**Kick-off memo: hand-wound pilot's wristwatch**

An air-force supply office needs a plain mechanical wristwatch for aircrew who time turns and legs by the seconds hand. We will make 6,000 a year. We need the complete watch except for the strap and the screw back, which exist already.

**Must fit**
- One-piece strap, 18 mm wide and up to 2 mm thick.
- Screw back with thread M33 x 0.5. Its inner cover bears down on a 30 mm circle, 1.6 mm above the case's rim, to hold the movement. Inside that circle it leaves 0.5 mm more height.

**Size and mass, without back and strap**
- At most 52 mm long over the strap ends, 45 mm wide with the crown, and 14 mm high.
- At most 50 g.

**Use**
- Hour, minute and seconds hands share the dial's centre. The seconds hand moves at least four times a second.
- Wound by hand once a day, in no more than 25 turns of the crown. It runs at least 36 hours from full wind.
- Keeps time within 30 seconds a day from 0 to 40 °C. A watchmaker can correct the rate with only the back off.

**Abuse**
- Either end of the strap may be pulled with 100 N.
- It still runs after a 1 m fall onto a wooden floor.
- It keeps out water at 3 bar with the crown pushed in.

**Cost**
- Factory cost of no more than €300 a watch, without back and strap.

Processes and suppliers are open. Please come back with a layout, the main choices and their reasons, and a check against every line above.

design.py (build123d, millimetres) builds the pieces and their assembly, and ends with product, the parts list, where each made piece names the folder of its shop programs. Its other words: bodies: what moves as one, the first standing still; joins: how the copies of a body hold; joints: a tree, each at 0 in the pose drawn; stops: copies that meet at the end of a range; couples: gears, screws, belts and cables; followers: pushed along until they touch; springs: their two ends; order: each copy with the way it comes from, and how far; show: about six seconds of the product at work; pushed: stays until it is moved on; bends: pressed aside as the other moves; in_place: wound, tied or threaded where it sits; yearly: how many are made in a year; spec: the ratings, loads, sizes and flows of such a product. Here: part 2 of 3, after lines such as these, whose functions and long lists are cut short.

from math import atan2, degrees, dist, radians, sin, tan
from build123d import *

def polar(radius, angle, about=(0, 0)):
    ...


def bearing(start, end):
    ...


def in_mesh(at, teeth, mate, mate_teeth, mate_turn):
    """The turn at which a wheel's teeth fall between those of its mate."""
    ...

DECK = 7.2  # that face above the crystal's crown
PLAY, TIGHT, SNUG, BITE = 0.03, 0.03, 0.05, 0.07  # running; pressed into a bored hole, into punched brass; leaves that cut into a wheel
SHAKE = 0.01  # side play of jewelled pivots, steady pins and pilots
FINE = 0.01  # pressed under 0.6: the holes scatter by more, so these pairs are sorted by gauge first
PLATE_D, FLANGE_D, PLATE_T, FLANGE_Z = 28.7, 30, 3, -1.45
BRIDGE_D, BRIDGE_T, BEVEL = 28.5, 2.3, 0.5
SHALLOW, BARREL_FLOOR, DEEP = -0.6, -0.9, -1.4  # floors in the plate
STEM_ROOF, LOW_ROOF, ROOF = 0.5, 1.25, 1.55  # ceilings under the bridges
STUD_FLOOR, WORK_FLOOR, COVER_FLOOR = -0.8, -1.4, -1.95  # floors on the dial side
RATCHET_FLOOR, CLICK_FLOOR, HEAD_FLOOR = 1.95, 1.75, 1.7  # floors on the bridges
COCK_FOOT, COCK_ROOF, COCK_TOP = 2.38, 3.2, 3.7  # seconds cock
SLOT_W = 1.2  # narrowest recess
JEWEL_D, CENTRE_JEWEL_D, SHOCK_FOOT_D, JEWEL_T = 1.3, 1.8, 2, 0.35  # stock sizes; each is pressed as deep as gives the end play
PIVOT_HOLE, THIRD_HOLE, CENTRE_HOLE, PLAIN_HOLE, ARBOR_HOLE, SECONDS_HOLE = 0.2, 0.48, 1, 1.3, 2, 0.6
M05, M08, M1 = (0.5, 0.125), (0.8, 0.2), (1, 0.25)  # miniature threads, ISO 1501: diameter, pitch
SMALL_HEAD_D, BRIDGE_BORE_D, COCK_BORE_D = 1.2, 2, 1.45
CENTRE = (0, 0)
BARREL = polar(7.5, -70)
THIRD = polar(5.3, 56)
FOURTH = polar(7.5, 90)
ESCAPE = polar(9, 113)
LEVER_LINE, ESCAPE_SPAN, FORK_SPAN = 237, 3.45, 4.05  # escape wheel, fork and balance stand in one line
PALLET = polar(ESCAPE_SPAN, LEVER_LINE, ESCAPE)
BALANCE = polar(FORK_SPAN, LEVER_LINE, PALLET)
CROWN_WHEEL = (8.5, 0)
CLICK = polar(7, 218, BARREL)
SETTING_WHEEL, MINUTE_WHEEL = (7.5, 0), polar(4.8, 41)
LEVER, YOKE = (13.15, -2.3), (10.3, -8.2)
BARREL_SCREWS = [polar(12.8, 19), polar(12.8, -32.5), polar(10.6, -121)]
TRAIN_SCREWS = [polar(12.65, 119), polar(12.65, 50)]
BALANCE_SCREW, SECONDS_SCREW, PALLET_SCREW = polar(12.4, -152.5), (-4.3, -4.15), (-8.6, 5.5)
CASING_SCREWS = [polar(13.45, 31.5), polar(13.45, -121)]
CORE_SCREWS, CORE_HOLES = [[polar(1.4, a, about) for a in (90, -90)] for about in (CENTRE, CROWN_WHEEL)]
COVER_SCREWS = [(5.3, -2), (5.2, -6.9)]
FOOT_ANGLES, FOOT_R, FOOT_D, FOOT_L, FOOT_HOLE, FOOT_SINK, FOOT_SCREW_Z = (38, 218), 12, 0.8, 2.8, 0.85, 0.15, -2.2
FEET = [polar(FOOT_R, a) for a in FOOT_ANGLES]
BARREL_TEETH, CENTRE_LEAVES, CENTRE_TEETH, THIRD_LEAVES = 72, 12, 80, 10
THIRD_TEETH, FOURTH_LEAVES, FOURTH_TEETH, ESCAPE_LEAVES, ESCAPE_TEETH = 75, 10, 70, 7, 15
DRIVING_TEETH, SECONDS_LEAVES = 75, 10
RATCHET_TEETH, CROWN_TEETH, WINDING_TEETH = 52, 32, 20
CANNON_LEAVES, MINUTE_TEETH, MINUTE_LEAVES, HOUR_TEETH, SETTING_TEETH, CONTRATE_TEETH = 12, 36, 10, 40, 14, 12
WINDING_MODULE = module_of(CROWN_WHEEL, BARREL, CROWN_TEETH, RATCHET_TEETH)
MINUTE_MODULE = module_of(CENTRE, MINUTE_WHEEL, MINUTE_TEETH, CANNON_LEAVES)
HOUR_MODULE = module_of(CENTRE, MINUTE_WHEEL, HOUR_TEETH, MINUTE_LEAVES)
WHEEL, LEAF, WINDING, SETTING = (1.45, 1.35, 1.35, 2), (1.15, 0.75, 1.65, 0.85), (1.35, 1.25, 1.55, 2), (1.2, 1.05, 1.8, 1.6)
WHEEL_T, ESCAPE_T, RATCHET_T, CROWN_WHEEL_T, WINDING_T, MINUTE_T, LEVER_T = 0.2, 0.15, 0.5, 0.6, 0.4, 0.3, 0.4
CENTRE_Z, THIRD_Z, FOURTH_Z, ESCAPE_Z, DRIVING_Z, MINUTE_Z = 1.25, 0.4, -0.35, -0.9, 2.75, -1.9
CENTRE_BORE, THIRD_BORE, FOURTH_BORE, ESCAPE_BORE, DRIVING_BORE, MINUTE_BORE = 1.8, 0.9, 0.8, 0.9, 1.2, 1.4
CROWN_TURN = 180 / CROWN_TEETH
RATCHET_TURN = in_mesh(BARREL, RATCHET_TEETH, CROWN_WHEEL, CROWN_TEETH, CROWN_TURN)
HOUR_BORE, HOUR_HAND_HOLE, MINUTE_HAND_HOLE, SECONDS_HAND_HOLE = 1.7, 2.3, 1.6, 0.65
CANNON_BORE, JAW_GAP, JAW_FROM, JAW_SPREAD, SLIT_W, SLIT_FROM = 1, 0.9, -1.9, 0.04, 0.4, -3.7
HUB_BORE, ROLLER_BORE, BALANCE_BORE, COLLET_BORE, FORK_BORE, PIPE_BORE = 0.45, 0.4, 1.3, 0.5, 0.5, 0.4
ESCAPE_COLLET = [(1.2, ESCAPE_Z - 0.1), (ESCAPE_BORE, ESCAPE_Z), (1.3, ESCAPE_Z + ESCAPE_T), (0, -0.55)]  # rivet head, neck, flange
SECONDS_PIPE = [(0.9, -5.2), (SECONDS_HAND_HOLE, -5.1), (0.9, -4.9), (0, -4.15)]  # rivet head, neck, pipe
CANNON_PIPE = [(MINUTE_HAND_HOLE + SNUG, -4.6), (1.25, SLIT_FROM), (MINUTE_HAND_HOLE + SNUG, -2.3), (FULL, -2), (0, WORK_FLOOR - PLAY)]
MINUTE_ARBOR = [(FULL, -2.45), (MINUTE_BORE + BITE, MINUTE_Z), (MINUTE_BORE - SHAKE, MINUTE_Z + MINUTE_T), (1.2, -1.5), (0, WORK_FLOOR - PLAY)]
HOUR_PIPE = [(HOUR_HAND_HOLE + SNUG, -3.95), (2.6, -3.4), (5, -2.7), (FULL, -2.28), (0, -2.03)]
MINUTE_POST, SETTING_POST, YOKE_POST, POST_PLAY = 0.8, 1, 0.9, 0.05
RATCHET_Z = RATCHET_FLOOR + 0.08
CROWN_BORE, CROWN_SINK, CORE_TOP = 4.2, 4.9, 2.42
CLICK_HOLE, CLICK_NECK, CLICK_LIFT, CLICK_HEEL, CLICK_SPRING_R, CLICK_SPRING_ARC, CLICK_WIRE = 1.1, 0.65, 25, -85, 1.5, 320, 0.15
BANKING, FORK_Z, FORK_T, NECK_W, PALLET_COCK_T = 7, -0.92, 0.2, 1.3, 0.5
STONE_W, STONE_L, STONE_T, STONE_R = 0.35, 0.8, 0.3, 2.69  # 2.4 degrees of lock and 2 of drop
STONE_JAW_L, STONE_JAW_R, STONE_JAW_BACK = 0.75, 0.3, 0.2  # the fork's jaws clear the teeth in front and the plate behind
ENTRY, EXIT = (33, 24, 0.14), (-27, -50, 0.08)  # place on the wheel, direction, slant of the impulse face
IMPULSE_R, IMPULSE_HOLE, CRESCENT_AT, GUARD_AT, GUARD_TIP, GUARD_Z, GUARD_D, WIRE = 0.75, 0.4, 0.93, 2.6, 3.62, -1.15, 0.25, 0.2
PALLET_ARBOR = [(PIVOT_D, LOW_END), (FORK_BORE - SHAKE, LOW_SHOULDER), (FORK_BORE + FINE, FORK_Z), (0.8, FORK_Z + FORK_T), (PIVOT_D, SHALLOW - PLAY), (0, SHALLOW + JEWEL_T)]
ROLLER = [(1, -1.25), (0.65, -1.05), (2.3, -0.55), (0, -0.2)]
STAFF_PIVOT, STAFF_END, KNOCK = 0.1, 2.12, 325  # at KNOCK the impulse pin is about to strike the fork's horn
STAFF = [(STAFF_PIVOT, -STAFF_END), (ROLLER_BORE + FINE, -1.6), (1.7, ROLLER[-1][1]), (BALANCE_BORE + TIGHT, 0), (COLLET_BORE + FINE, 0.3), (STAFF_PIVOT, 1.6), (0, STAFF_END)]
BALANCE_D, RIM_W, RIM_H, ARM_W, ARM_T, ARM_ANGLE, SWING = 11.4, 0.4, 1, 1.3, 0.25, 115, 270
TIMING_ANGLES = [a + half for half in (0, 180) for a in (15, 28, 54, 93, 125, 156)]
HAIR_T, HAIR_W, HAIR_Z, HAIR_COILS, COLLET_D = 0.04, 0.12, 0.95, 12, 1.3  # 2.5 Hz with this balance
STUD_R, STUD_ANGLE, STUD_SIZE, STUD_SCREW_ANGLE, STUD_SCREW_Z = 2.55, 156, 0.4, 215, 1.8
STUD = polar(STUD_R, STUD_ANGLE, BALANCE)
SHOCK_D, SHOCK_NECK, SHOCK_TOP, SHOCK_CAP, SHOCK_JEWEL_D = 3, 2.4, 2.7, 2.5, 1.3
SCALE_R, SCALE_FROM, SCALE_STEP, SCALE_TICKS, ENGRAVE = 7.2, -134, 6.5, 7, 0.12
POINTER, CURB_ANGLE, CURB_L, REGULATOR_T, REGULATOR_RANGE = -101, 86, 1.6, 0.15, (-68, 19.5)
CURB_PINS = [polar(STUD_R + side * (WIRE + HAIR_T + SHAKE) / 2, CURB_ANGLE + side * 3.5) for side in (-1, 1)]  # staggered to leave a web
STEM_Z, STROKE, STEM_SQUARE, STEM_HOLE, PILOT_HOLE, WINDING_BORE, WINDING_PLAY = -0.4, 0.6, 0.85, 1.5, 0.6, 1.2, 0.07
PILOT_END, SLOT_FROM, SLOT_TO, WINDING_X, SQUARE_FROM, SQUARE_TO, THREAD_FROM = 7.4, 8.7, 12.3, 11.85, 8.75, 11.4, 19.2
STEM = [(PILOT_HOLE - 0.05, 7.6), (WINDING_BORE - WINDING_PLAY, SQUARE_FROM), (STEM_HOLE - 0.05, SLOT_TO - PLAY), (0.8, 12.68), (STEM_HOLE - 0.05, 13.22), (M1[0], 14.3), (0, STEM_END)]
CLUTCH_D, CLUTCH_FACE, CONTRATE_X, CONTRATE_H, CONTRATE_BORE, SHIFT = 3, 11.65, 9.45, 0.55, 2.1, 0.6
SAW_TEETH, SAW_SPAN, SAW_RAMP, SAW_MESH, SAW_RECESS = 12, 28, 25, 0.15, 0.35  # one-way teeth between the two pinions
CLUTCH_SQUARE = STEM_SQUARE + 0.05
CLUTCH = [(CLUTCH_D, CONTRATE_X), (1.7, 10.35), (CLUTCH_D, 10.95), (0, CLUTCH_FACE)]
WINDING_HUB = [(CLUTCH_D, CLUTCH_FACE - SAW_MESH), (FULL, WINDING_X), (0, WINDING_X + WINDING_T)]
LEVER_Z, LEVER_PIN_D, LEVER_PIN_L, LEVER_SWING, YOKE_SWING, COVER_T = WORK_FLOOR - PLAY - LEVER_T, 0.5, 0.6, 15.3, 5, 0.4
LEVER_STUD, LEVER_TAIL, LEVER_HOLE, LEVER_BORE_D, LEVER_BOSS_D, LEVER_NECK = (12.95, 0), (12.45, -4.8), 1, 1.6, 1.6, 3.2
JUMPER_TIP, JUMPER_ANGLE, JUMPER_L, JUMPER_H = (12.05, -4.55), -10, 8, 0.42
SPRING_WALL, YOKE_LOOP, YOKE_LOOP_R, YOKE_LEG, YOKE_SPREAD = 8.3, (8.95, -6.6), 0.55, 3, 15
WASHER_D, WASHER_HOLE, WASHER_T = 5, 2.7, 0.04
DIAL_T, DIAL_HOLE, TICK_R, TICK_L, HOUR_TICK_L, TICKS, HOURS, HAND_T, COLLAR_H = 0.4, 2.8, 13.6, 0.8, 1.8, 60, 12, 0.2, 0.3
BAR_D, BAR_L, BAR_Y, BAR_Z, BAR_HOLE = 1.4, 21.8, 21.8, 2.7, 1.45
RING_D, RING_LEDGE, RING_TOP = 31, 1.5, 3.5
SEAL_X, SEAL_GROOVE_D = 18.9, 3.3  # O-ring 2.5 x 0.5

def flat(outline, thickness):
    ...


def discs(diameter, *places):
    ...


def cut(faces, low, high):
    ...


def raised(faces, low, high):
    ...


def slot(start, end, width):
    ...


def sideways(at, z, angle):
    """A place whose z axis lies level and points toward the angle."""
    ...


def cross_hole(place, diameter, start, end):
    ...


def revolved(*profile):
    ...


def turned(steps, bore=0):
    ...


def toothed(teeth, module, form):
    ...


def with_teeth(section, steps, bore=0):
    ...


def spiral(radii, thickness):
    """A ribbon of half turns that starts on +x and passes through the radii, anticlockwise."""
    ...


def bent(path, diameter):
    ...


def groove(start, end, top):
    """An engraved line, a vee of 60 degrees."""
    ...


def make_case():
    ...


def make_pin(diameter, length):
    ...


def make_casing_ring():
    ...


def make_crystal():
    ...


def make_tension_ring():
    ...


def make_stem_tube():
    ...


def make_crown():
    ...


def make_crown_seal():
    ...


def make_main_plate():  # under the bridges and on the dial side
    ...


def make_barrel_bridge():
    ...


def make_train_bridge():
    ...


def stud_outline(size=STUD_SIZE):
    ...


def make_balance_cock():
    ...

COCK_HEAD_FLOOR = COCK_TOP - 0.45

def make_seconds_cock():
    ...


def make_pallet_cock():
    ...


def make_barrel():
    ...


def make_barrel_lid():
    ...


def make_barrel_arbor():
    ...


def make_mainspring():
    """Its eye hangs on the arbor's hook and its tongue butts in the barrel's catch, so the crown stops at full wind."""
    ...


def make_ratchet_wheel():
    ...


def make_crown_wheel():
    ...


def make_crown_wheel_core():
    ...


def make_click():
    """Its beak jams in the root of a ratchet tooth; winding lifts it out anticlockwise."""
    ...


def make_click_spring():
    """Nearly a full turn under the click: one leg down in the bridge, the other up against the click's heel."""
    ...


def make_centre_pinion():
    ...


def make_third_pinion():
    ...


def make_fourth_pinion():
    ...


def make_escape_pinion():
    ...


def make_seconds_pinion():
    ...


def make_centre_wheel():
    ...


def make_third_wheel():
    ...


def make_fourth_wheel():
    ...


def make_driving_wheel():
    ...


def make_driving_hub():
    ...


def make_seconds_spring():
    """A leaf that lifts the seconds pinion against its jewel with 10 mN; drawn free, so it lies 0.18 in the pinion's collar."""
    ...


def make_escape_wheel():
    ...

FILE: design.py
def make_escape_collet():  # riveted in the hard wheel, and soft enough for the leaves to bite
    return turned(ESCAPE_COLLET, COLLET_BORE)


def stone_place(stone):
    return Pos(polar(STONE_R, stone[0], (-ESCAPE_SPAN, 0))) * Rot(0, 0, stone[1])

def make_pallet_stone(stone):
    with BuildSketch() as outline:
        Polygon((0, 0), (-stone[2], -STONE_W), (STONE_L, -STONE_W), (STONE_L, 0), align=None)
    return flat(outline.sketch, STONE_T)


def make_pallet_fork():
    with BuildSketch() as outline:
        Polygon((0, 0), (3.05, 0), (3.05, 0.21), (3.34, 0.21), (3.56, 0.48), (3.5, 0.55), (3.25, 0.55), (3, 0.3), (0, 0.3), align=None)
        mirror(about=Plane.XZ)
        Circle(0.6)
        for stone in (ENTRY, EXIT):
            jaw = stone_place(stone) * Pos(STONE_L + STONE_JAW_BACK - STONE_JAW_L / 2, -STONE_W / 2)
            add(slot(CENTRE, tuple(jaw.position)[:2], 0.45))
            with Locations(jaw):
                RectangleRounded(STONE_JAW_L, STONE_W + 0.46, STONE_JAW_R)
            with Locations(stone_place(stone) * Pos(STONE_L / 2, -STONE_W / 2)):
                Rectangle(STONE_L, STONE_W + 0.02, mode=Mode.SUBTRACT)
        add(discs(FORK_BORE, CENTRE) + discs(GUARD_D - FINE, (GUARD_AT, 0)), mode=Mode.SUBTRACT)
    return flat(outline.sketch, FORK_T)


def make_pallet_arbor():
    return turned(PALLET_ARBOR)


def make_guard_pin():
    with BuildLine() as path:
        FilletPolyline((GUARD_AT, 0, FORK_Z + FORK_T), (GUARD_AT, 0, GUARD_Z), (GUARD_TIP, 0, GUARD_Z), radius=GUARD_D)
    return bent(path.wire(), GUARD_D)


def make_balance_staff():
    with BuildPart() as staff:
        add(turned(STAFF))
        fillet(staff.edges().filter_by(lambda edge: abs(edge.center().Z) > STAFF_END - 0.01), 0.04)
    return staff.part


def make_roller():
    with BuildPart() as roller:
        add(turned(ROLLER, ROLLER_BORE))
        cut(discs(SLOT_W, (-CRESCENT_AT, 0)), ROLLER[0][1], ROLLER[1][1])  # lets the guard pin pass
        cut(discs(IMPULSE_HOLE, (-IMPULSE_R, 0)), ROLLER[2][1], ROLLER[3][1])
    return roller.part


def balance_windows():
    with BuildSketch() as windows:
        Circle(BALANCE_D / 2 - RIM_W)
        Rectangle(BALANCE_D, ARM_W, mode=Mode.SUBTRACT)
        fillet(windows.vertices(), SLOT_W / 2)
        Circle(BALANCE_BORE, mode=Mode.SUBTRACT)
        fillet(windows.vertices().filter_by_position(Axis.X, -2, 2).filter_by_position(Axis.Y, -1, 1), SLOT_W / 2)
    return windows.faces()


def make_balance():
    with BuildPart() as balance:
        add(turned([(BALANCE_D, 0), (0, RIM_H)], BALANCE_BORE))
        cut(discs(BALANCE_D - 2 * RIM_W, CENTRE), ARM_T, RIM_H)
        cut(balance_windows(), 0, ARM_T)
        for angle in TIMING_ANGLES:
            cross_hole(sideways(CENTRE, RIM_H / 2, angle), M05[0], BALANCE_D / 2 - 1, BALANCE_D)
    return balance.part


def make_hairspring():  # its last half turn is concentric, for the curb pins
    first, last = COLLET_D / 2 + HAIR_T / 2, STUD_R - 0.4
    radii = [first + (last - first) * k / (2 * HAIR_COILS - 2) for k in range(2 * HAIR_COILS - 1)] + [STUD_R, STUD_R]
    with BuildPart() as spring:
        raised([spiral(radii, HAIR_T)], HAIR_Z, HAIR_Z + HAIR_W)
    return spring.part


def make_collet():
    return turned([(COLLET_D, 0.7), (0, 1.15)], COLLET_BORE)


def make_stud():
    with BuildPart() as stud:
        raised([stud_outline(STUD_SIZE - PLAY)], HAIR_Z + HAIR_W, BRIDGE_T)
    return stud.part


def make_regulator():
    ring = 2
    with BuildSketch() as outline:
        Circle(ring)
        with Locations(Rot(0, 0, POINTER)):
            Polygon((1.8, -0.3), (3.7, -0.42), (SCALE_R, -0.08), (SCALE_R, 0.08), (3.7, 0.42), (1.8, 0.3), align=None)
        with Locations(Rot(0, 0, CURB_ANGLE)):
            Polygon((1.8, -0.43), (3, -0.47), (3.4, 0), (3, 0.47), (1.8, 0.43), align=None)
        with Locations(Rot(0, 0, CURB_ANGLE - 20) * Pos(ring - 0.4, 0)):
            Rectangle(1.2, 0.2, mode=Mode.SUBTRACT)
        add(discs(SHOCK_NECK - 0.04, CENTRE) + discs(WIRE - FINE, *CURB_PINS), mode=Mode.SUBTRACT)
    return flat(outline.sketch, REGULATOR_T)

# Bought: shock settings, jewels and screws
def make_shock_block():
    with BuildPart() as block:
        add(turned([(SHOCK_FOOT_D, 1.45), (SHOCK_NECK, BRIDGE_T), (SHOCK_D, BRIDGE_T + REGULATOR_T), (0, SHOCK_TOP)], 0.6))
        cut(discs(SHOCK_JEWEL_D, CENTRE), 1.75, SHOCK_TOP)
        cut(discs(2, CENTRE) + [slot((-SHOCK_D, 0), (SHOCK_D, 0), 0.35)], SHOCK_CAP, SHOCK_TOP)
    return block.part


def make_shock_jewel():  # hole jewel and cap jewel together
    with BuildPart() as jewel:
        add(turned([(SHOCK_JEWEL_D, 1.75), (0, SHOCK_CAP)]))
        fillet(jewel.edges().sort_by(Axis.Z)[-1], 0.2)
        cut(discs(STAFF_PIVOT + SHAKE, CENTRE), 1.75, STAFF_END + PLAY)
    return jewel.part


def make_shock_spring():
    with BuildSketch(Plane.XY.offset(SHOCK_CAP)) as lyre:
        for grown, mode in ((0.08, Mode.ADD), (0, Mode.SUBTRACT)):
            with PolarLocations(0.42, 4, 45):
                Circle(0.3 + grown, mode=mode)
            Circle(0.4, mode=mode)
        with GridLocations(2, 1, 2, 1):
            Rectangle(0.8, 0.3)
    return flat(lyre.sketch, 0.08)


def make_jewel(hole=PIVOT_HOLE, outside=JEWEL_D):
    """Pressed hole jewel, with its oil sink uppermost."""
    return revolved((hole / 2, 0), (outside / 2, 0), (outside / 2, JEWEL_T), (hole / 2 + 0.2, JEWEL_T), (hole / 2, JEWEL_T - 0.12))


def make_screw(thread, length, head_d, head_h, shoulder=(0, 0), sunk=False):
    """Slotted watch screw; z = 0 lies under the head."""
    r, (neck_d, neck_l) = thread[0] / 2, shoulder
    neck = [(r, -neck_l), (neck_d / 2, -neck_l), (neck_d / 2, 0)] if neck_l else [(r, r - head_d / 2 if sunk else 0)]
    with BuildPart() as screw:
        add(revolved((0, -length), (r, -length), *neck, (head_d / 2 + 0.001, 0), (head_d / 2, head_h - 0.03), (head_d / 2 - 0.03, head_h), (0, head_h)))
        with Locations((0, 0, head_h)):
            Box(2 * head_d, min(head_d / 7, 0.25), max(1.4 * head_h, 0.3), mode=Mode.SUBTRACT)
    return screw.part


# Stem and setting work
def make_stem():
    with BuildPart() as stem:
        add(turned(STEM))
        with BuildSketch(Plane.XY.offset(SQUARE_FROM)):
            Circle(STEM_HOLE)
            Rectangle(STEM_SQUARE, STEM_SQUARE, mode=Mode.SUBTRACT)
        extrude(amount=SQUARE_TO - SQUARE_FROM, mode=Mode.SUBTRACT)
    return stem.part


def saw_ramp(radius, angle):
    """A point of the ramp that rises clockwise from the foot of a saw tooth's upright flank."""
    return Vector(*polar(radius, -angle), -radius * sin(radians(SAW_SPAN - angle)) * tan(radians(SAW_RAMP)))


def saw_teeth(face):
    """Cuts a ring of one-way teeth round a recess in that end face."""
    ramp = Face(Wire.make_polygon([saw_ramp(*corner) for corner in ((0.8, 0), (1.6, 0), (1.6, SAW_SPAN), (0.8, SAW_SPAN))]))
    with Locations(face):
        Cylinder(CONTRATE_BORE / 2, 2 * SAW_RECESS, mode=Mode.SUBTRACT)
        with PolarLocations(0, SAW_TEETH):
            add(Solid.extrude(ramp, (0, 0, 1)), mode=Mode.SUBTRACT)


def winding_section():
    return toothed(WINDING_TEETH, WINDING_MODULE, (*WINDING[:2], 1, WINDING[3]))


def make_winding_pinion():
    with BuildPart() as pinion:
        add(with_teeth(winding_section(), WINDING_HUB, WINDING_BORE))
        saw_teeth(Pos(0, 0, WINDING_HUB[0][1]) * Rot(180, 0, 0))
    return pinion.part


def make_sliding_pinion():
    """Its saw teeth drive the winding pinion clockwise and ride out on their ramps backwards; the other end has contrate teeth."""
    flank = CONTRATE_H * tan(radians(30))
    with BuildPart() as pinion:
        add(turned(CLUTCH))
        saw_teeth(Pos(0, 0, CLUTCH_FACE))
        cut(discs(CONTRATE_BORE, CENTRE), CONTRATE_X, CONTRATE_X + CONTRATE_H + 0.05)
        for k in range(CONTRATE_TEETH):
            with BuildSketch(Plane.YZ.rotated((0, 0, 360 * k / CONTRATE_TEETH)).offset(CONTRATE_BORE / 2 - 0.1)):
                Polygon((-flank, CONTRATE_X), (flank, CONTRATE_X), (0, CONTRATE_X + CONTRATE_H), align=None)
            extrude(amount=1, mode=Mode.SUBTRACT)
        with BuildSketch(Plane.XY.offset(CONTRATE_X)):
            Rectangle(CLUTCH_SQUARE, CLUTCH_SQUARE)
        extrude(amount=CLUTCH_FACE - CONTRATE_X, mode=Mode.SUBTRACT)
    return pinion.part


LEVER_EYE, LEVER_PIN = [(x - LEVER_STUD[0], y) for x, y in (LEVER, LEVER_TAIL)]  # from the stud


def setting_lever_outline():
    with BuildSketch() as outline:
        add([slot(LEVER_EYE, CENTRE, 1.2), slot(LEVER_EYE, LEVER_PIN, 1.2), *discs(LEVER_BOSS_D, LEVER_EYE)])
    return outline.face()


def make_setting_lever():
    """Its stud lies in the stem's neck, and the pin on its tail against the jumper."""
    with BuildPart() as lever:
        raised([setting_lever_outline()], 0, LEVER_T)
        raised(discs(LEVER_PIN_D, CENTRE), LEVER_T, LEVER_T + LEVER_PIN_L)
        raised(discs(LEVER_PIN_D, LEVER_PIN) + discs(LEVER_BOSS_D, LEVER_EYE), -LEVER_PIN_L, 0)
        cut(discs(M08[0], LEVER_EYE), -LEVER_PIN_L, LEVER_T)
    return lever.part


def make_yoke():
    """Its finger lies in the sliding pinion's groove; the setting lever pushes on its knee."""
    with BuildSketch() as outline:
        add([slot(YOKE, (10.85, -3.4), 0.9), slot((10.85, -3.4), (11.68, -3.5), 0.9), slot((10.85, -3.4), (10.63, -1.5), 0.5), slot((10.63, -1.5), (10.7, 0.1), 0.5), *discs(1.8, YOKE)])
        add(discs(YOKE_POST, YOKE), mode=Mode.SUBTRACT)
    return flat(outline.sketch, LEVER_T)


YOKE_SPRING_ENDS = [(SPRING_WALL + WIRE / 2, YOKE_LOOP[1] + YOKE_LEG), polar(YOKE_LEG, 90 - YOKE_SPREAD, polar(YOKE_LOOP_R, -YOKE_SPREAD, YOKE_LOOP))]


def make_yoke_spring():
    with BuildLine() as path:
        loop = CenterArc(YOKE_LOOP, YOKE_LOOP_R, 180, 180 - YOKE_SPREAD)
        Line(YOKE_SPRING_ENDS[0], loop @ 0)
        Line(loop @ 1, YOKE_SPRING_ENDS[1])
    return bent(path.wire(), WIRE)


def make_setting_lever_spring():
    """Covers the setting work and the minute wheel. The tooth of its jumper holds the lever's pin on one side or the other; drawn free, so it lies in the pin."""
    root = polar(-0.8, JUMPER_ANGLE + 90, polar(-JUMPER_L - 0.7, JUMPER_ANGLE, JUMPER_TIP))
    with BuildSketch() as outline:
        add([slot(root, screw, 1.2) for screw in COVER_SCREWS] + discs(1.8, *COVER_SCREWS, YOKE) + discs(5.6, MINUTE_WHEEL))
        add([slot(COVER_SCREWS[0], SETTING_WHEEL, 1.8), slot(SETTING_WHEEL, MINUTE_WHEEL, 1.8), slot(COVER_SCREWS[1], YOKE, 1.2), slot(YOKE, YOKE_LOOP, 1.4)])
        with Locations(Pos(JUMPER_TIP) * Rot(0, 0, JUMPER_ANGLE)):
            Polygon((-JUMPER_L - 0.7, -JUMPER_H), (-JUMPER_L - 0.7, -1.2), (0.6, -0.8), (0.6, -JUMPER_H), (JUMPER_H, -JUMPER_H), (0, 0), (-JUMPER_H, -JUMPER_H), align=None)
        add(discs(M08[0] + 0.05, *COVER_SCREWS) + discs(2.6, MINUTE_WHEEL) + discs(8.6, CENTRE), mode=Mode.SUBTRACT)
    return flat(outline.sketch, COVER_T)


def make_setting_wheel():
    with BuildSketch() as outline:
        add(toothed(SETTING_TEETH, MINUTE_MODULE, SETTING))
        Circle(SETTING_POST / 2, mode=Mode.SUBTRACT)
    return flat(outline.sketch, LEVER_T)


# Motion work, dial and hands
def cannon_leaves():
    return toothed(CANNON_LEAVES, MINUTE_MODULE, LEAF).rotate(Axis.Z, 180 / CANNON_LEAVES)  # the slit runs through two gaps


def minute_leaves():
    return toothed(MINUTE_LEAVES, HOUR_MODULE, LEAF)


def hour_section():
    return toothed(HOUR_TEETH, HOUR_MODULE, WHEEL)


def jaws_outline():
    with BuildSketch() as outline:
        Circle(CANNON_BORE / 2)
        Rectangle(2 * CANNON_BORE, JAW_GAP, mode=Mode.INTERSECT)
    return outline.face()


def make_cannon_pinion():
    """Slit into two thin, sprung jaws that snap onto the centre arbor with 3 N each and slip at 0.5 N mm for setting; drawn free."""
    low, high = CANNON_PIPE[0][1], CANNON_PIPE[-1][1]
    with BuildPart() as pinion:
        add(with_teeth(cannon_leaves(), CANNON_PIPE))
        cut([jaws_outline()], low, high)
        cut(discs(CANNON_BORE, CENTRE), low, JAW_FROM)
        cut([slot((-2, 0), (2, 0), SLIT_W)], SLIT_FROM, high)
    return pinion.part


def make_minute_pinion():
    return with_teeth(minute_leaves(), MINUTE_ARBOR, MINUTE_POST)


def make_minute_wheel():
    with BuildSketch() as outline:
        add(toothed(MINUTE_TEETH, MINUTE_MODULE, WHEEL))
        Circle(MINUTE_BORE / 2, mode=Mode.SUBTRACT)
    return flat(outline.sketch, MINUTE_T)


def make_hour_wheel():
    return with_teeth(hour_section(), HOUR_PIPE, HOUR_BORE)


def make_dial_washer():
    """A bowed foil that keeps the hour wheel square; drawn as fitted."""
    bow = PLATE_T + HOUR_PIPE[2][1] - WASHER_T
    with BuildPart() as washer:
        with BuildSketch(Plane.XZ):
            with BuildLine():
                arcs = [ThreePointArc((-WASHER_D / 2, z), (0, z + bow), (WASHER_D / 2, z)) for z in (0, WASHER_T)]
                for end in (0, 1):
                    Line(arcs[0] @ end, arcs[1] @ end)
            make_face()
        extrude(amount=WASHER_D, both=True)
        add(turned([(WASHER_D - 0.02, -1), (0, 1)], WASHER_HOLE), mode=Mode.INTERSECT)
    return washer.part


TICK_LINES = [[polar(r, 360 * k / TICKS) for r in (TICK_R, TICK_R - (TICK_L if k % (TICKS // HOURS) else HOUR_TICK_L))] for k in range(TICKS)]
FOOT_SEATS = [(x, -y) for x, y in FEET]  # blind, in the dial's back


def make_dial():
    with BuildPart() as dial:
        add(turned([(FLANGE_D, 0), (0, DIAL_T)], DIAL_HOLE))
        cut(discs(FOOT_HOLE, *FOOT_SEATS), 0, FOOT_SINK)
        add([groove(*line, DIAL_T) for line in TICK_LINES], mode=Mode.SUBTRACT)
    return dial.part


def make_hand(length, width, hole, tail=0):
    with BuildSketch() as outline:
        Polygon((-tail, -width / 3), (0.7 * length, -width / 2), (length, -0.08), (length, 0.08), (0.7 * length, width / 2), (-tail, width / 3), align=None)
        Circle(hole / 2 + 0.55)
        if tail:
            add(discs(2, (-tail, 0)))  # counterpoise
    with BuildPart() as hand:
        raised(outline.faces(), 0, HAND_T)
        if not tail:
            raised(discs(hole + HAND_T, CENTRE), HAND_T, HAND_T + COLLAR_H)
        cut(discs(hole, CENTRE), 0, HAND_T + COLLAR_H)
    return hand.part


def make_seconds_pipe():
    return turned(SECONDS_PIPE, PIPE_BORE)


HOUR_HAND, MINUTE_HAND, SECONDS_HAND = (8.5, 1.4, HOUR_HAND_HOLE), (12.5, 1.1, MINUTE_HAND_HOLE), (13, 0.4, SECONDS_HAND_HOLE, 4)
SCREWS = {  # thread, length, head diameter and height, shoulder diameter and length, countersunk
    "Bridge screw": (M1, 3, 1.85, 0.55),
    "Casing screw": (M1, 3, 2.4, 0.6),
    "Ratchet screw": (M08, 1, 2.65, 0.25),
    "Cock screw": (M08, 2, 1.35, 0.42),
    "Click screw": (M08, 1.6, 1.6, 0.4, (CLICK_HOLE - PLAY, CLICK_NECK)),
    "Lever screw": (M08, 4.1, 1.5, 0.6, (LEVER_HOLE - PLAY, LEVER_NECK)),
    "Sunk screw": (M08, 1.5, SMALL_HEAD_D, 0.05, (0, 0), True),
    "Cover screw": (M08, 1.3, 1.35, 0.3),
    "Timing screw": (M05, 0.35, 0.6, 0.45),  # the finest tap in the shop
    "Stud screw": (M05, 0.9, 0.55, 0.2),
    "Dial screw": (M08, 1.4, M08[0], 0.3),  # headless: it sinks into its tapped hole
}


def at(place=CENTRE, z=0, turn=0):
    return Pos(*place, DECK + z) * Rot(0, 0, turn)


def point(place, z=0):
    return [*place, DECK + z]


if __name__ == "__main__":
    screw = {name: make_screw(*sizes) for name, sizes in SCREWS.items()}
    jewel, block, stone, lyre = make_jewel(), make_shock_block(), make_shock_jewel(), make_shock_spring()
    over, on_stem, fork = Rot(180, 0, 0), at() * sideways(CENTRE, STEM_Z, 0), at(PALLET, 0, LEVER_LINE)
    settings = [at(BALANCE, 0, -25), at(BALANCE) * over]
    centre_turn, driving_turn = bearing(CENTRE, THIRD) - 9, bearing(THIRD, CENTRE)
    third_turn, fourth_turn = bearing(THIRD, FOURTH), bearing(FOURTH, ESCAPE)
    minute_turn = in_mesh(MINUTE_WHEEL, MINUTE_TEETH, SETTING_WHEEL, SETTING_TEETH, 0)
    assembly = Compound(children=[
        at() * make_case(),  # Case-1
        *[at() * sideways((-BAR_L / 2, side * BAR_Y), BAR_Z, 0) * make_pin(BAR_D, BAR_L) for side in (-1, 1)],  # Strap bar
        at() * make_casing_ring(),  # Casing ring-1
        at() * make_crystal(),  # Crystal-1
        at() * make_tension_ring(),  # Tension ring-1
        on_stem * make_stem_tube(),  # Stem tube-1
        on_stem * make_crown(),  # Crown-1
        on_stem * Pos(0, 0, SEAL_X) * make_crown_seal(),  # Crown seal-1
        at() * make_main_plate(),  # Main plate-1
        at() * make_barrel_bridge(),  # Barrel bridge-1
        at() * make_train_bridge(),  # Train bridge-1
        at() * make_balance_cock(),  # Balance cock-1
        at() * make_seconds_cock(),  # Seconds cock-1
        at(z=SHALLOW) * make_pallet_cock(),  # Pallet cock-1
        *[at(p, z) * over * jewel for p, z in ((THIRD, SHALLOW), (FOURTH, DEEP), (ESCAPE, DEEP), (PALLET, DEEP))],  # Jewel
        *[at(p, z) * jewel for p, z in ((FOURTH, ROOF), (ESCAPE, ROOF), (PALLET, SHALLOW), (CENTRE, COCK_ROOF))],  # Jewel
        at(THIRD, ROOF) * make_jewel(THIRD_HOLE),  # Third jewel-1
        at(CENTRE, ROOF) * make_jewel(CENTRE_HOLE, CENTRE_JEWEL_D),  # Centre jewel-1
        *[place * block for place in settings],  # Shock block
        *[place * stone for place in settings],  # Shock jewel
        *[place * lyre for place in settings],  # Shock spring
        at(BARREL, 0, RATCHET_TURN) * make_barrel(),  # Barrel-1
        at(BARREL) * make_barrel_lid(),  # Barrel lid-1
        at(BARREL, 0, RATCHET_TURN) * make_barrel_arbor(),  # Barrel arbor-1
        at(BARREL, 0, RATCHET_TURN) * make_mainspring(),  # Mainspring-1
        at(BARREL, RATCHET_Z, RATCHET_TURN) * make_ratchet_wheel(),  # Ratchet wheel-1
        at(CROWN_WHEEL, CLICK_FLOOR + 0.01, CROWN_TURN) * make_crown_wheel(),  # Crown wheel-1
        at(CROWN_WHEEL) * make_crown_wheel_core(),  # Crown wheel core-1
        at(CLICK, RATCHET_FLOOR + 0.02) * make_click(),  # Click-1
        at(CLICK, CLICK_FLOOR + CLICK_WIRE / 2) * make_click_spring(),  # Click spring-1
        at(CENTRE, 0, in_mesh(CENTRE, CENTRE_LEAVES, BARREL, BARREL_TEETH, RATCHET_TURN)) * make_centre_pinion(),  # Centre pinion-1
        at(CENTRE, CENTRE_Z, centre_turn) * make_centre_wheel(),  # Centre wheel-1
        at(THIRD, 0, in_mesh(THIRD, THIRD_LEAVES, CENTRE, CENTRE_TEETH, centre_turn)) * make_third_pinion(),  # Third pinion-1
        at(THIRD, THIRD_Z, third_turn) * make_third_wheel(),  # Third wheel-1
        at(FOURTH, 0, in_mesh(FOURTH, FOURTH_LEAVES, THIRD, THIRD_TEETH, third_turn)) * make_fourth_pinion(),  # Fourth pinion-1
        at(FOURTH, FOURTH_Z, fourth_turn) * make_fourth_wheel(),  # Fourth wheel-1

        at(ESCAPE, 0, in_mesh(ESCAPE, ESCAPE_LEAVES, FOURTH, FOURTH_TEETH, fourth_turn)) * make_escape_pinion(),  # Escape pinion-1
        at(ESCAPE, ESCAPE_Z, LEVER_LINE - 17.9) * make_escape_wheel(),  # Escape wheel-1
        at(ESCAPE) * make_escape_collet(),  # Escape collet-1
        at(THIRD) * make_driving_hub(),  # Driving hub-1
        at(THIRD, DRIVING_Z, driving_turn) * make_driving_wheel(),  # Driving wheel-1
        at(CENTRE, 0, in_mesh(CENTRE, SECONDS_LEAVES, THIRD, DRIVING_TEETH, driving_turn)) * make_seconds_pinion(),  # Seconds pinion-1
        at(z=BRIDGE_T) * make_seconds_spring(),  # Seconds spring-1
        fork * make_pallet_arbor(),  # Pallet arbor-1
        fork * Pos(0, 0, FORK_Z) * make_pallet_fork(),  # Pallet fork-1
        fork * Pos(0, 0, FORK_Z + (FORK_T - STONE_T) / 2) * stone_place(ENTRY) * make_pallet_stone(ENTRY),  # Entry stone-1
        fork * Pos(0, 0, FORK_Z + (FORK_T - STONE_T) / 2) * stone_place(EXIT) * make_pallet_stone(EXIT),  # Exit stone-1
        fork * make_guard_pin(),  # Guard pin-1
        at(BALANCE) * make_balance_staff(),  # Balance staff-1
        at(BALANCE, 0, LEVER_LINE) * make_roller(),  # Roller-1
        fork * Pos(FORK_SPAN - IMPULSE_R, 0, -0.95) * make_pin(IMPULSE_HOLE - 0.02, 0.75),  # Impulse pin-1
        at(BALANCE, 0, ARM_ANGLE) * make_balance(),  # Balance-1
        *[at(BALANCE, 0, ARM_ANGLE) * sideways(polar(BALANCE_D / 2, a), RIM_H / 2, a) * screw["Timing screw"] for a in TIMING_ANGLES],  # Timing screw
        at(BALANCE) * make_collet(),  # Collet-1
        at(BALANCE, 0, STUD_ANGLE) * make_hairspring(),  # Hairspring-1
        at(STUD) * make_stud(),  # Stud-1
        at(BALANCE, BRIDGE_T) * make_regulator(),  # Regulator-1
        *[at(BALANCE, BRIDGE_T + REGULATOR_T - CURB_L) * Pos(p) * make_pin(WIRE, CURB_L) for p in CURB_PINS],  # Curb pin
        on_stem * make_stem(),  # Stem-1
        on_stem * make_winding_pinion(),  # Winding pinion-1
        on_stem * make_sliding_pinion(),  # Sliding pinion-1
        at(LEVER_STUD, LEVER_Z) * make_setting_lever(),  # Setting lever-1
        at(LEVER, LEVER_Z + LEVER_T + LEVER_NECK, -30) * screw["Lever screw"],  # Lever screw-1
        at(z=LEVER_Z) * make_yoke(),  # Yoke-1
        at(z=LEVER_Z + LEVER_T / 2) * make_yoke_spring(),  # Yoke spring-1
        at(z=COVER_FLOOR - COVER_T) * make_setting_lever_spring(),  # Setting lever spring-1
        at(SETTING_WHEEL, COVER_FLOOR + 0.06) * make_setting_wheel(),  # Setting wheel-1
        at(MINUTE_WHEEL, MINUTE_Z, minute_turn) * make_minute_wheel(),  # Minute wheel-1
        at(MINUTE_WHEEL, 0, bearing(MINUTE_WHEEL, CENTRE)) * make_minute_pinion(),  # Minute pinion-1
        at(CENTRE, 0, in_mesh(CENTRE, CANNON_LEAVES, MINUTE_WHEEL, MINUTE_TEETH, minute_turn) - 180 / CANNON_LEAVES) * make_cannon_pinion(),  # Cannon pinion-1
        at(CENTRE, 0, bearing(CENTRE, MINUTE_WHEEL) + 180 / HOUR_TEETH) * make_hour_wheel(),  # Hour wheel-1
        at(z=-PLATE_T) * make_dial_washer(),  # Dial washer-1
        at(z=-PLATE_T) * over * make_dial(),  # Dial-1
        *[at(p, -PLATE_T - FOOT_SINK) * make_pin(FOOT_D, FOOT_L) for p in FEET],  # Dial foot
        at(CENTRE, HOUR_PIPE[1][1] - HAND_T - COLLAR_H, 215) * make_hand(*HOUR_HAND),  # Hour hand-1
        at(CENTRE, CANNON_PIPE[0][1] + 0.05, 330) * make_hand(*MINUTE_HAND),  # Minute hand-1
        at(CENTRE, SECONDS_PIPE[1][1], 270) * make_hand(*SECONDS_HAND),  # Seconds hand-1
        at() * make_seconds_pipe(),  # Seconds pipe-1
        *[at(p, HEAD_FLOOR, a) * screw["Bridge screw"] for p, a in zip([*BARREL_SCREWS, *TRAIN_SCREWS, BALANCE_SCREW], (40, 20, 35, 110, -10, 80))],  # Bridge screw
        *[at(p, RING_LEDGE, a) * screw["Casing screw"] for p, a in zip(CASING_SCREWS, (0, 85))],  # Casing screw
        at(BARREL, RATCHET_Z + RATCHET_T, -12) * screw["Ratchet screw"],  # Ratchet screw-1
        at(SECONDS_SCREW, COCK_HEAD_FLOOR, 48) * screw["Cock screw"],  # Cock screw-1
        at(CLICK, CLICK_FLOOR + CLICK_NECK, 42) * screw["Click screw"],  # Click screw-1
        *[at(CROWN_WHEEL, CORE_TOP - 0.05) * Pos(p) * Rot(0, 0, a) * screw["Sunk screw"] for p, a in zip(CORE_SCREWS, (45, -50))],  # Sunk screw
        at(PALLET_SCREW, SHALLOW + PALLET_COCK_T - 0.05) * screw["Sunk screw"],  # Sunk screw-3
        *[at(p, COVER_FLOOR - COVER_T) * over * screw["Cover screw"] for p in COVER_SCREWS],  # Cover screw
        at() * sideways(polar(SCREWS["Stud screw"][1] + (STUD_SIZE - PLAY) / 2, STUD_SCREW_ANGLE, STUD), STUD_SCREW_Z, STUD_SCREW_ANGLE) * screw["Stud screw"],  # Stud screw-1
        *[at() * sideways(polar(FOOT_R + 1.8, a), FOOT_SCREW_Z, a) * screw["Dial screw"] for a in FOOT_ANGLES],  # Dial screw
    ])


def copies(name, *numbers):
    return [f"{name}-{n}" for n in numbers]


def ones(*names):
    return [f"{name}-1" for name in names]


def made(material, finish, *names, **more):
    return {name: {"folder": name.lower().replace(" ", "_"), "material": material, "finish": finish, **more} for name in names}


def bought(name, material, finish, **more):
    return {"bought": name, "material": material, "finish": finish, **more}


def bought_screw(thread, length, head_d, head_h, shoulder=(0, 0), sunk=False, material="steel C45", finish="polished steel"):
    start, size = -shoulder[1] or (thread[0] - head_d) / 2 * sunk, f"{length}, head {head_d}"
    if head_d == thread[0]:
        start, size = head_h, f"{length + head_h:g}, headless"
    return bought(f"watch screw S{thread[0]} x {size}, slotted", material, finish, threads=[{"male": True, "d": thread[0], "pitch": thread[1], "from": [0, 0, start], "to": [0, 0, -length]}])


def hinge(name, place, z=0, axis=(0, 0, 1), **more):
    return {"name": name, "type": "hinge", "on": "frame", "moves": name, "at": point(place, z), "axis": axis, **more}


def gears(follows, drive, ratio, *between):
    return {"follows": follows, "drive": drive, "ratio": ratio, "between": ones(*between)}


def put(names, way=(0, 0, 1), travel=12, **more):
    return {"put": names, **more} if "path" in more else {"put": names, "from": way, "travel": travel, **more}


def slid_out(lift, angle, length):
    return [[0, 0, lift], [*polar(length, angle), 0], [0, 0, 10]]


def group(name, first, *steps, way=(0, 0, 1), **more):
    return [{"group": name, "steps": [{"put": first}, *steps]}, put([f"@{name}"], way, **more)]


DOWN, OUT, INWARD = (0, 0, -1), (1, 0, 0), bearing(BALANCE, CENTRE)
GILT, STEEL, RUBY = "#e3a35a metal", "polished steel", "#8c1440 plastic"
SHOCK_UNIT, HAIR_UNIT = "shock setting 3 mm for a 0.1 pivot", "self-compensating hairspring 0.04 x 0.12 vibrated for 18000 beats an hour"
TIMING_SCREWS = copies("Timing screw", *range(1, len(TIMING_ANGLES) + 1))

product = {
    "name": "Hand-wound pilot's wristwatch",
    "yearly": 6000,
    "pieces": {
        **made("stainless steel 316", "stainless steel", "Case", "Crown"),
        **made("stainless spring steel 301", "stainless steel", "Strap bar"),
        **made("stainless steel 303", "stainless steel", "Casing ring", "Stem tube"),
        **made("acrylic", "clear", "Crystal"),
        **made("brass C260", GILT, "Main plate", "Barrel bridge", "Train bridge", "Balance cock", "Seconds cock", "Pallet cock"),
        **made("brass C260", GILT, "Centre wheel", "Third wheel", "Fourth wheel", "Driving wheel"),
        **made("brass C360", GILT, "Driving hub"),
        **made("brass C360", "brass", "Barrel", "Barrel lid", "Hour wheel", "Tension ring"),
        **made("brass C260", "brass", "Minute wheel", "Dial foot", "Curb pin", "Guard pin"),
        **made("brass C260", "black paint", "Dial"),
        **made("brass C260", "white paint", "Hour hand", "Minute hand", "Seconds hand"),
        **made("phosphor bronze", GILT, "Balance"),
        **made("phosphor bronze", "bronze", "Seconds spring", flexible=True),
        **made("brass C260", "brass", "Escape collet", "Seconds pipe", set=True),
        **made("tool steel O1", STEEL, "Centre pinion", "Third pinion", "Fourth pinion", "Escape pinion", "Seconds pinion", "Minute pinion"),
        **made("tool steel O1", STEEL, "Cannon pinion", flexible=True),
        **made("alloy steel 42CrMo4", STEEL, "Barrel arbor", "Roller", "Stem", "Winding pinion", "Sliding pinion", "Crown wheel core"),
        **made("steel C45", STEEL, "Ratchet wheel", "Crown wheel", "Setting wheel", "Setting lever", "Yoke", "Escape wheel", "Pallet fork"),
        **made("hardened shaft steel", STEEL, "Pallet arbor", "Balance staff"),
        **made("steel C45", "blackened steel", "Click"),
        **made("spring steel", "#76827e metal", "Regulator"),
        **made("spring steel", STEEL, "Click spring", "Yoke spring", "Setting lever spring", flexible=True),
        "Crown seal": bought("O-ring 2.5 x 0.5, NBR", "rubber NBR", "black rubber"),
        "Mainspring": bought("mainspring 1.3 x 0.13 x 345 with eye and tongue", "spring steel", "blued steel", flexible=True),
        "Hairspring": bought(HAIR_UNIT, "Nivarox (Elinvar-type nickel steel)", "blued steel", flexible=True),  # it comes fast to its collet and stud
        "Dial washer": bought("bowed dial washer 5 x 2.7 x 0.04, free height 0.5", "phosphor bronze", "bronze", flexible=True),
        "Collet": bought("hairspring collet 0.5 x 1.3", "brass", "brass"),
        "Stud": bought("triangular hairspring stud", "steel", STEEL),
        "Shock block": bought(SHOCK_UNIT, "brass", GILT),
        "Shock jewel": bought(SHOCK_UNIT, "ruby", RUBY),
        "Shock spring": bought(SHOCK_UNIT, "brass", "brass"),
        "Jewel": bought("ruby hole jewel 0.2 x 1.3", "ruby", RUBY),
        "Third jewel": bought("ruby hole jewel 0.48 x 1.3", "ruby", RUBY),
        "Centre jewel": bought("ruby hole jewel 1 x 1.8", "ruby", RUBY),
        "Entry stone": bought("ruby entry pallet stone 0.35", "ruby", RUBY),
        "Exit stone": bought("ruby exit pallet stone 0.35", "ruby", RUBY),
        "Impulse pin": bought("ruby impulse pin 0.38", "ruby", RUBY),
        **{name: bought_screw(*sizes) for name, sizes in SCREWS.items()},
        "Timing screw": bought_screw(*SCREWS["Timing screw"], material="brass", finish=GILT),
    },
    "bodies": {
        "frame": ones("Case"),
        "balance": [*ones("Balance", "Balance staff", "Roller", "Impulse pin", "Collet"), *TIMING_SCREWS],
        "fork": ones("Pallet fork", "Pallet arbor", "Entry stone", "Exit stone", "Guard pin"),
        "escape": ones("Escape wheel", "Escape collet", "Escape pinion"),
        "fourth": ones("Fourth wheel", "Fourth pinion"),
        "third": ones("Third wheel", "Third pinion", "Driving hub", "Driving wheel"),
        "seconds": ones("Seconds pinion", "Seconds hand", "Seconds pipe"),
        "centre": ones("Centre wheel", "Centre pinion", "Cannon pinion", "Minute hand"),
        "barrel": ones("Barrel", "Barrel lid"),
        "minute wheel": ones("Minute wheel", "Minute pinion"),
        "hour": ones("Hour wheel", "Hour hand"),
        "setting wheel": ones("Setting wheel"),
        "stem": ones("Stem", "Crown", "Crown seal"),
        "clutch": ones("Sliding pinion"),
        "winding pinion": ones("Winding pinion"),
        "crown wheel": ones("Crown wheel"),
        "ratchet": ones("Ratchet wheel", "Barrel arbor", "Ratchet screw"),
        "click": ones("Click"),
        "lever": ones("Setting lever", "Lever screw"),
        "yoke": ones("Yoke"),
        "regulator": ["Regulator-1", *copies("Curb pin", 1, 2)],
    },
    "joins": [
        *[[*ones(a, b), "press"] for a, b in (
            ("Crystal", "Case"), ("Tension ring", "Crystal"), ("Stem tube", "Case"), ("Third jewel", "Train bridge"), ("Centre jewel", "Barrel bridge"),
            ("Shock block", "Balance cock"), ("Barrel lid", "Barrel"), ("Centre wheel", "Centre pinion"), ("Third wheel", "Third pinion"),
            ("Fourth wheel", "Fourth pinion"), ("Escape collet", "Escape pinion"), ("Driving wheel", "Driving hub"), ("Driving hub", "Third pinion"),
            ("Pallet fork", "Pallet arbor"), ("Guard pin", "Pallet fork"), ("Balance", "Balance staff"), ("Roller", "Balance staff"),
            ("Collet", "Balance staff"), ("Minute wheel", "Minute pinion"), ("Hour hand", "Hour wheel"),
            ("Minute hand", "Cannon pinion"), ("Seconds pipe", "Seconds pinion"))],
        *[[f"Jewel-{n}", f"{seat}-1", "press"] for n, seat in enumerate(["Main plate"] * 4 + ["Train bridge"] * 2 + ["Pallet cock", "Seconds cock"], 1)],
        ["Shock block-2", "Main plate-1", "press"],
        [*ones("Escape collet", "Escape wheel"), "stake"], [*ones("Seconds pipe", "Seconds hand"), "stake"],
        [*ones("Cannon pinion", "Centre pinion"), "clamp"],  # it slips when the sliding pinion turns the setting wheel
        *[[f"{pin}-{n}", f"{seat}-1", how] for n in (1, 2) for pin, seat, how in (
            ("Strap bar", "Case", "solder"), ("Dial foot", "Dial", "solder"), ("Curb pin", "Regulator", "press"))],
        *[[*ones(a, b), "glue"] for a, b in (("Entry stone", "Pallet fork"), ("Exit stone", "Pallet fork"), ("Impulse pin", "Roller"))],  # set in shellac
        [*ones("Crown", "Stem"), "glue"],  # thread locker
    ],
    "joints": [
        hinge("balance", BALANCE, range=[-KNOCK, KNOCK]),
        hinge("fork", PALLET, FORK_Z, range=[-BANKING, BANKING]),
        hinge("escape", ESCAPE), hinge("fourth", FOURTH), hinge("third", THIRD), hinge("seconds", CENTRE), hinge("centre", CENTRE), hinge("barrel", BARREL),
        hinge("minute wheel", MINUTE_WHEEL, MINUTE_Z), hinge("hour", CENTRE, -PLATE_T), hinge("setting wheel", SETTING_WHEEL, MINUTE_Z),
        {**hinge("stem", (SLOT_TO, 0), STEM_Z, OUT, range=[0, STROKE], holds_by=ones("Setting lever spring", "Setting lever")), "type": "turn-slide"},
        {**hinge("clutch", (CLUTCH_FACE, 0), STEM_Z, OUT, range=[-STROKE - SHIFT, 0]), "type": "slide", "on": "stem"},
        hinge("winding pinion", (WINDING_X, 0), STEM_Z, OUT),
        hinge("crown wheel", CROWN_WHEEL, RATCHET_Z), hinge("ratchet", BARREL),
        hinge("click", CLICK, RATCHET_Z, range=[0, CLICK_LIFT]),
        hinge("lever", LEVER, LEVER_Z, range=[-LEVER_SWING, 0]),
        hinge("yoke", YOKE, LEVER_Z, range=[0, YOKE_SWING]),
        hinge("regulator", BALANCE, BRIDGE_T, range=REGULATOR_RANGE, holds_by=ones("Regulator", "Shock block")),
    ],
    "stops": [
        *[{"joint": "fork", "at": side * BANKING, "between": ones("Pallet fork", "Main plate")} for side in (-1, 1)],
        # The pointer strikes these; its working range is the scale
        *[{"joint": "regulator", "at": end, "between": ones("Regulator", stop)} for end, stop in zip(REGULATOR_RANGE, ("Casing ring", "Seconds cock"))],
    ],
    "couples": [
        gears("fourth", "escape", -ESCAPE_LEAVES / FOURTH_TEETH, "Fourth wheel", "Escape pinion"),
        gears("third", "fourth", -FOURTH_LEAVES / THIRD_TEETH, "Third wheel", "Fourth pinion"),
        gears("seconds", "third", -DRIVING_TEETH / SECONDS_LEAVES, "Seconds pinion", "Driving wheel"),
        gears("centre", "third", -THIRD_LEAVES / CENTRE_TEETH, "Centre wheel", "Third pinion"),
        gears("barrel", "centre", -CENTRE_LEAVES / BARREL_TEETH, "Barrel", "Centre pinion"),
        gears("minute wheel", "centre", -CANNON_LEAVES / MINUTE_TEETH, "Minute wheel", "Cannon pinion"),
        gears("hour", "minute wheel", -MINUTE_LEAVES / HOUR_TEETH, "Hour wheel", "Minute pinion"),
        gears("setting wheel", "minute wheel", -MINUTE_TEETH / SETTING_TEETH, "Setting wheel", "Minute wheel"),
        gears("crown wheel", "winding pinion", -WINDING_TEETH / CROWN_TEETH, "Crown wheel", "Winding pinion"),
        gears("ratchet", "crown wheel", -CROWN_TEETH / RATCHET_TEETH, "Ratchet wheel", "Crown wheel"),
    ],
    "followers": [
        {"joint": "fork", "between": ones("Pallet fork", "Impulse pin"), "pushed": True},
        {"joint": "escape", "between": ones("Escape wheel", "Entry stone", "Exit stone"), "toward": -1, "runs_on": 360 / ESCAPE_TEETH},
        {"joint": "lever", "between": ones("Setting lever", "Stem"), "pushed": True},
        {"joint": "yoke", "between": ones("Yoke", "Setting lever"), "toward": -1},
        {"joint": "clutch", "between": ones("Sliding pinion", "Yoke"), "pushed": True},
        {"joint": "winding pinion", "between": ones("Winding pinion", "Sliding pinion"), "pushed": True},  # turned backwards, the saw teeth ride out
        {"joint": "click", "between": ones("Click", "Ratchet wheel"), "toward": -1},
    ],
    "bends": [ones("Setting lever spring", "Setting lever"), ones("Seconds spring", "Seconds pinion")],
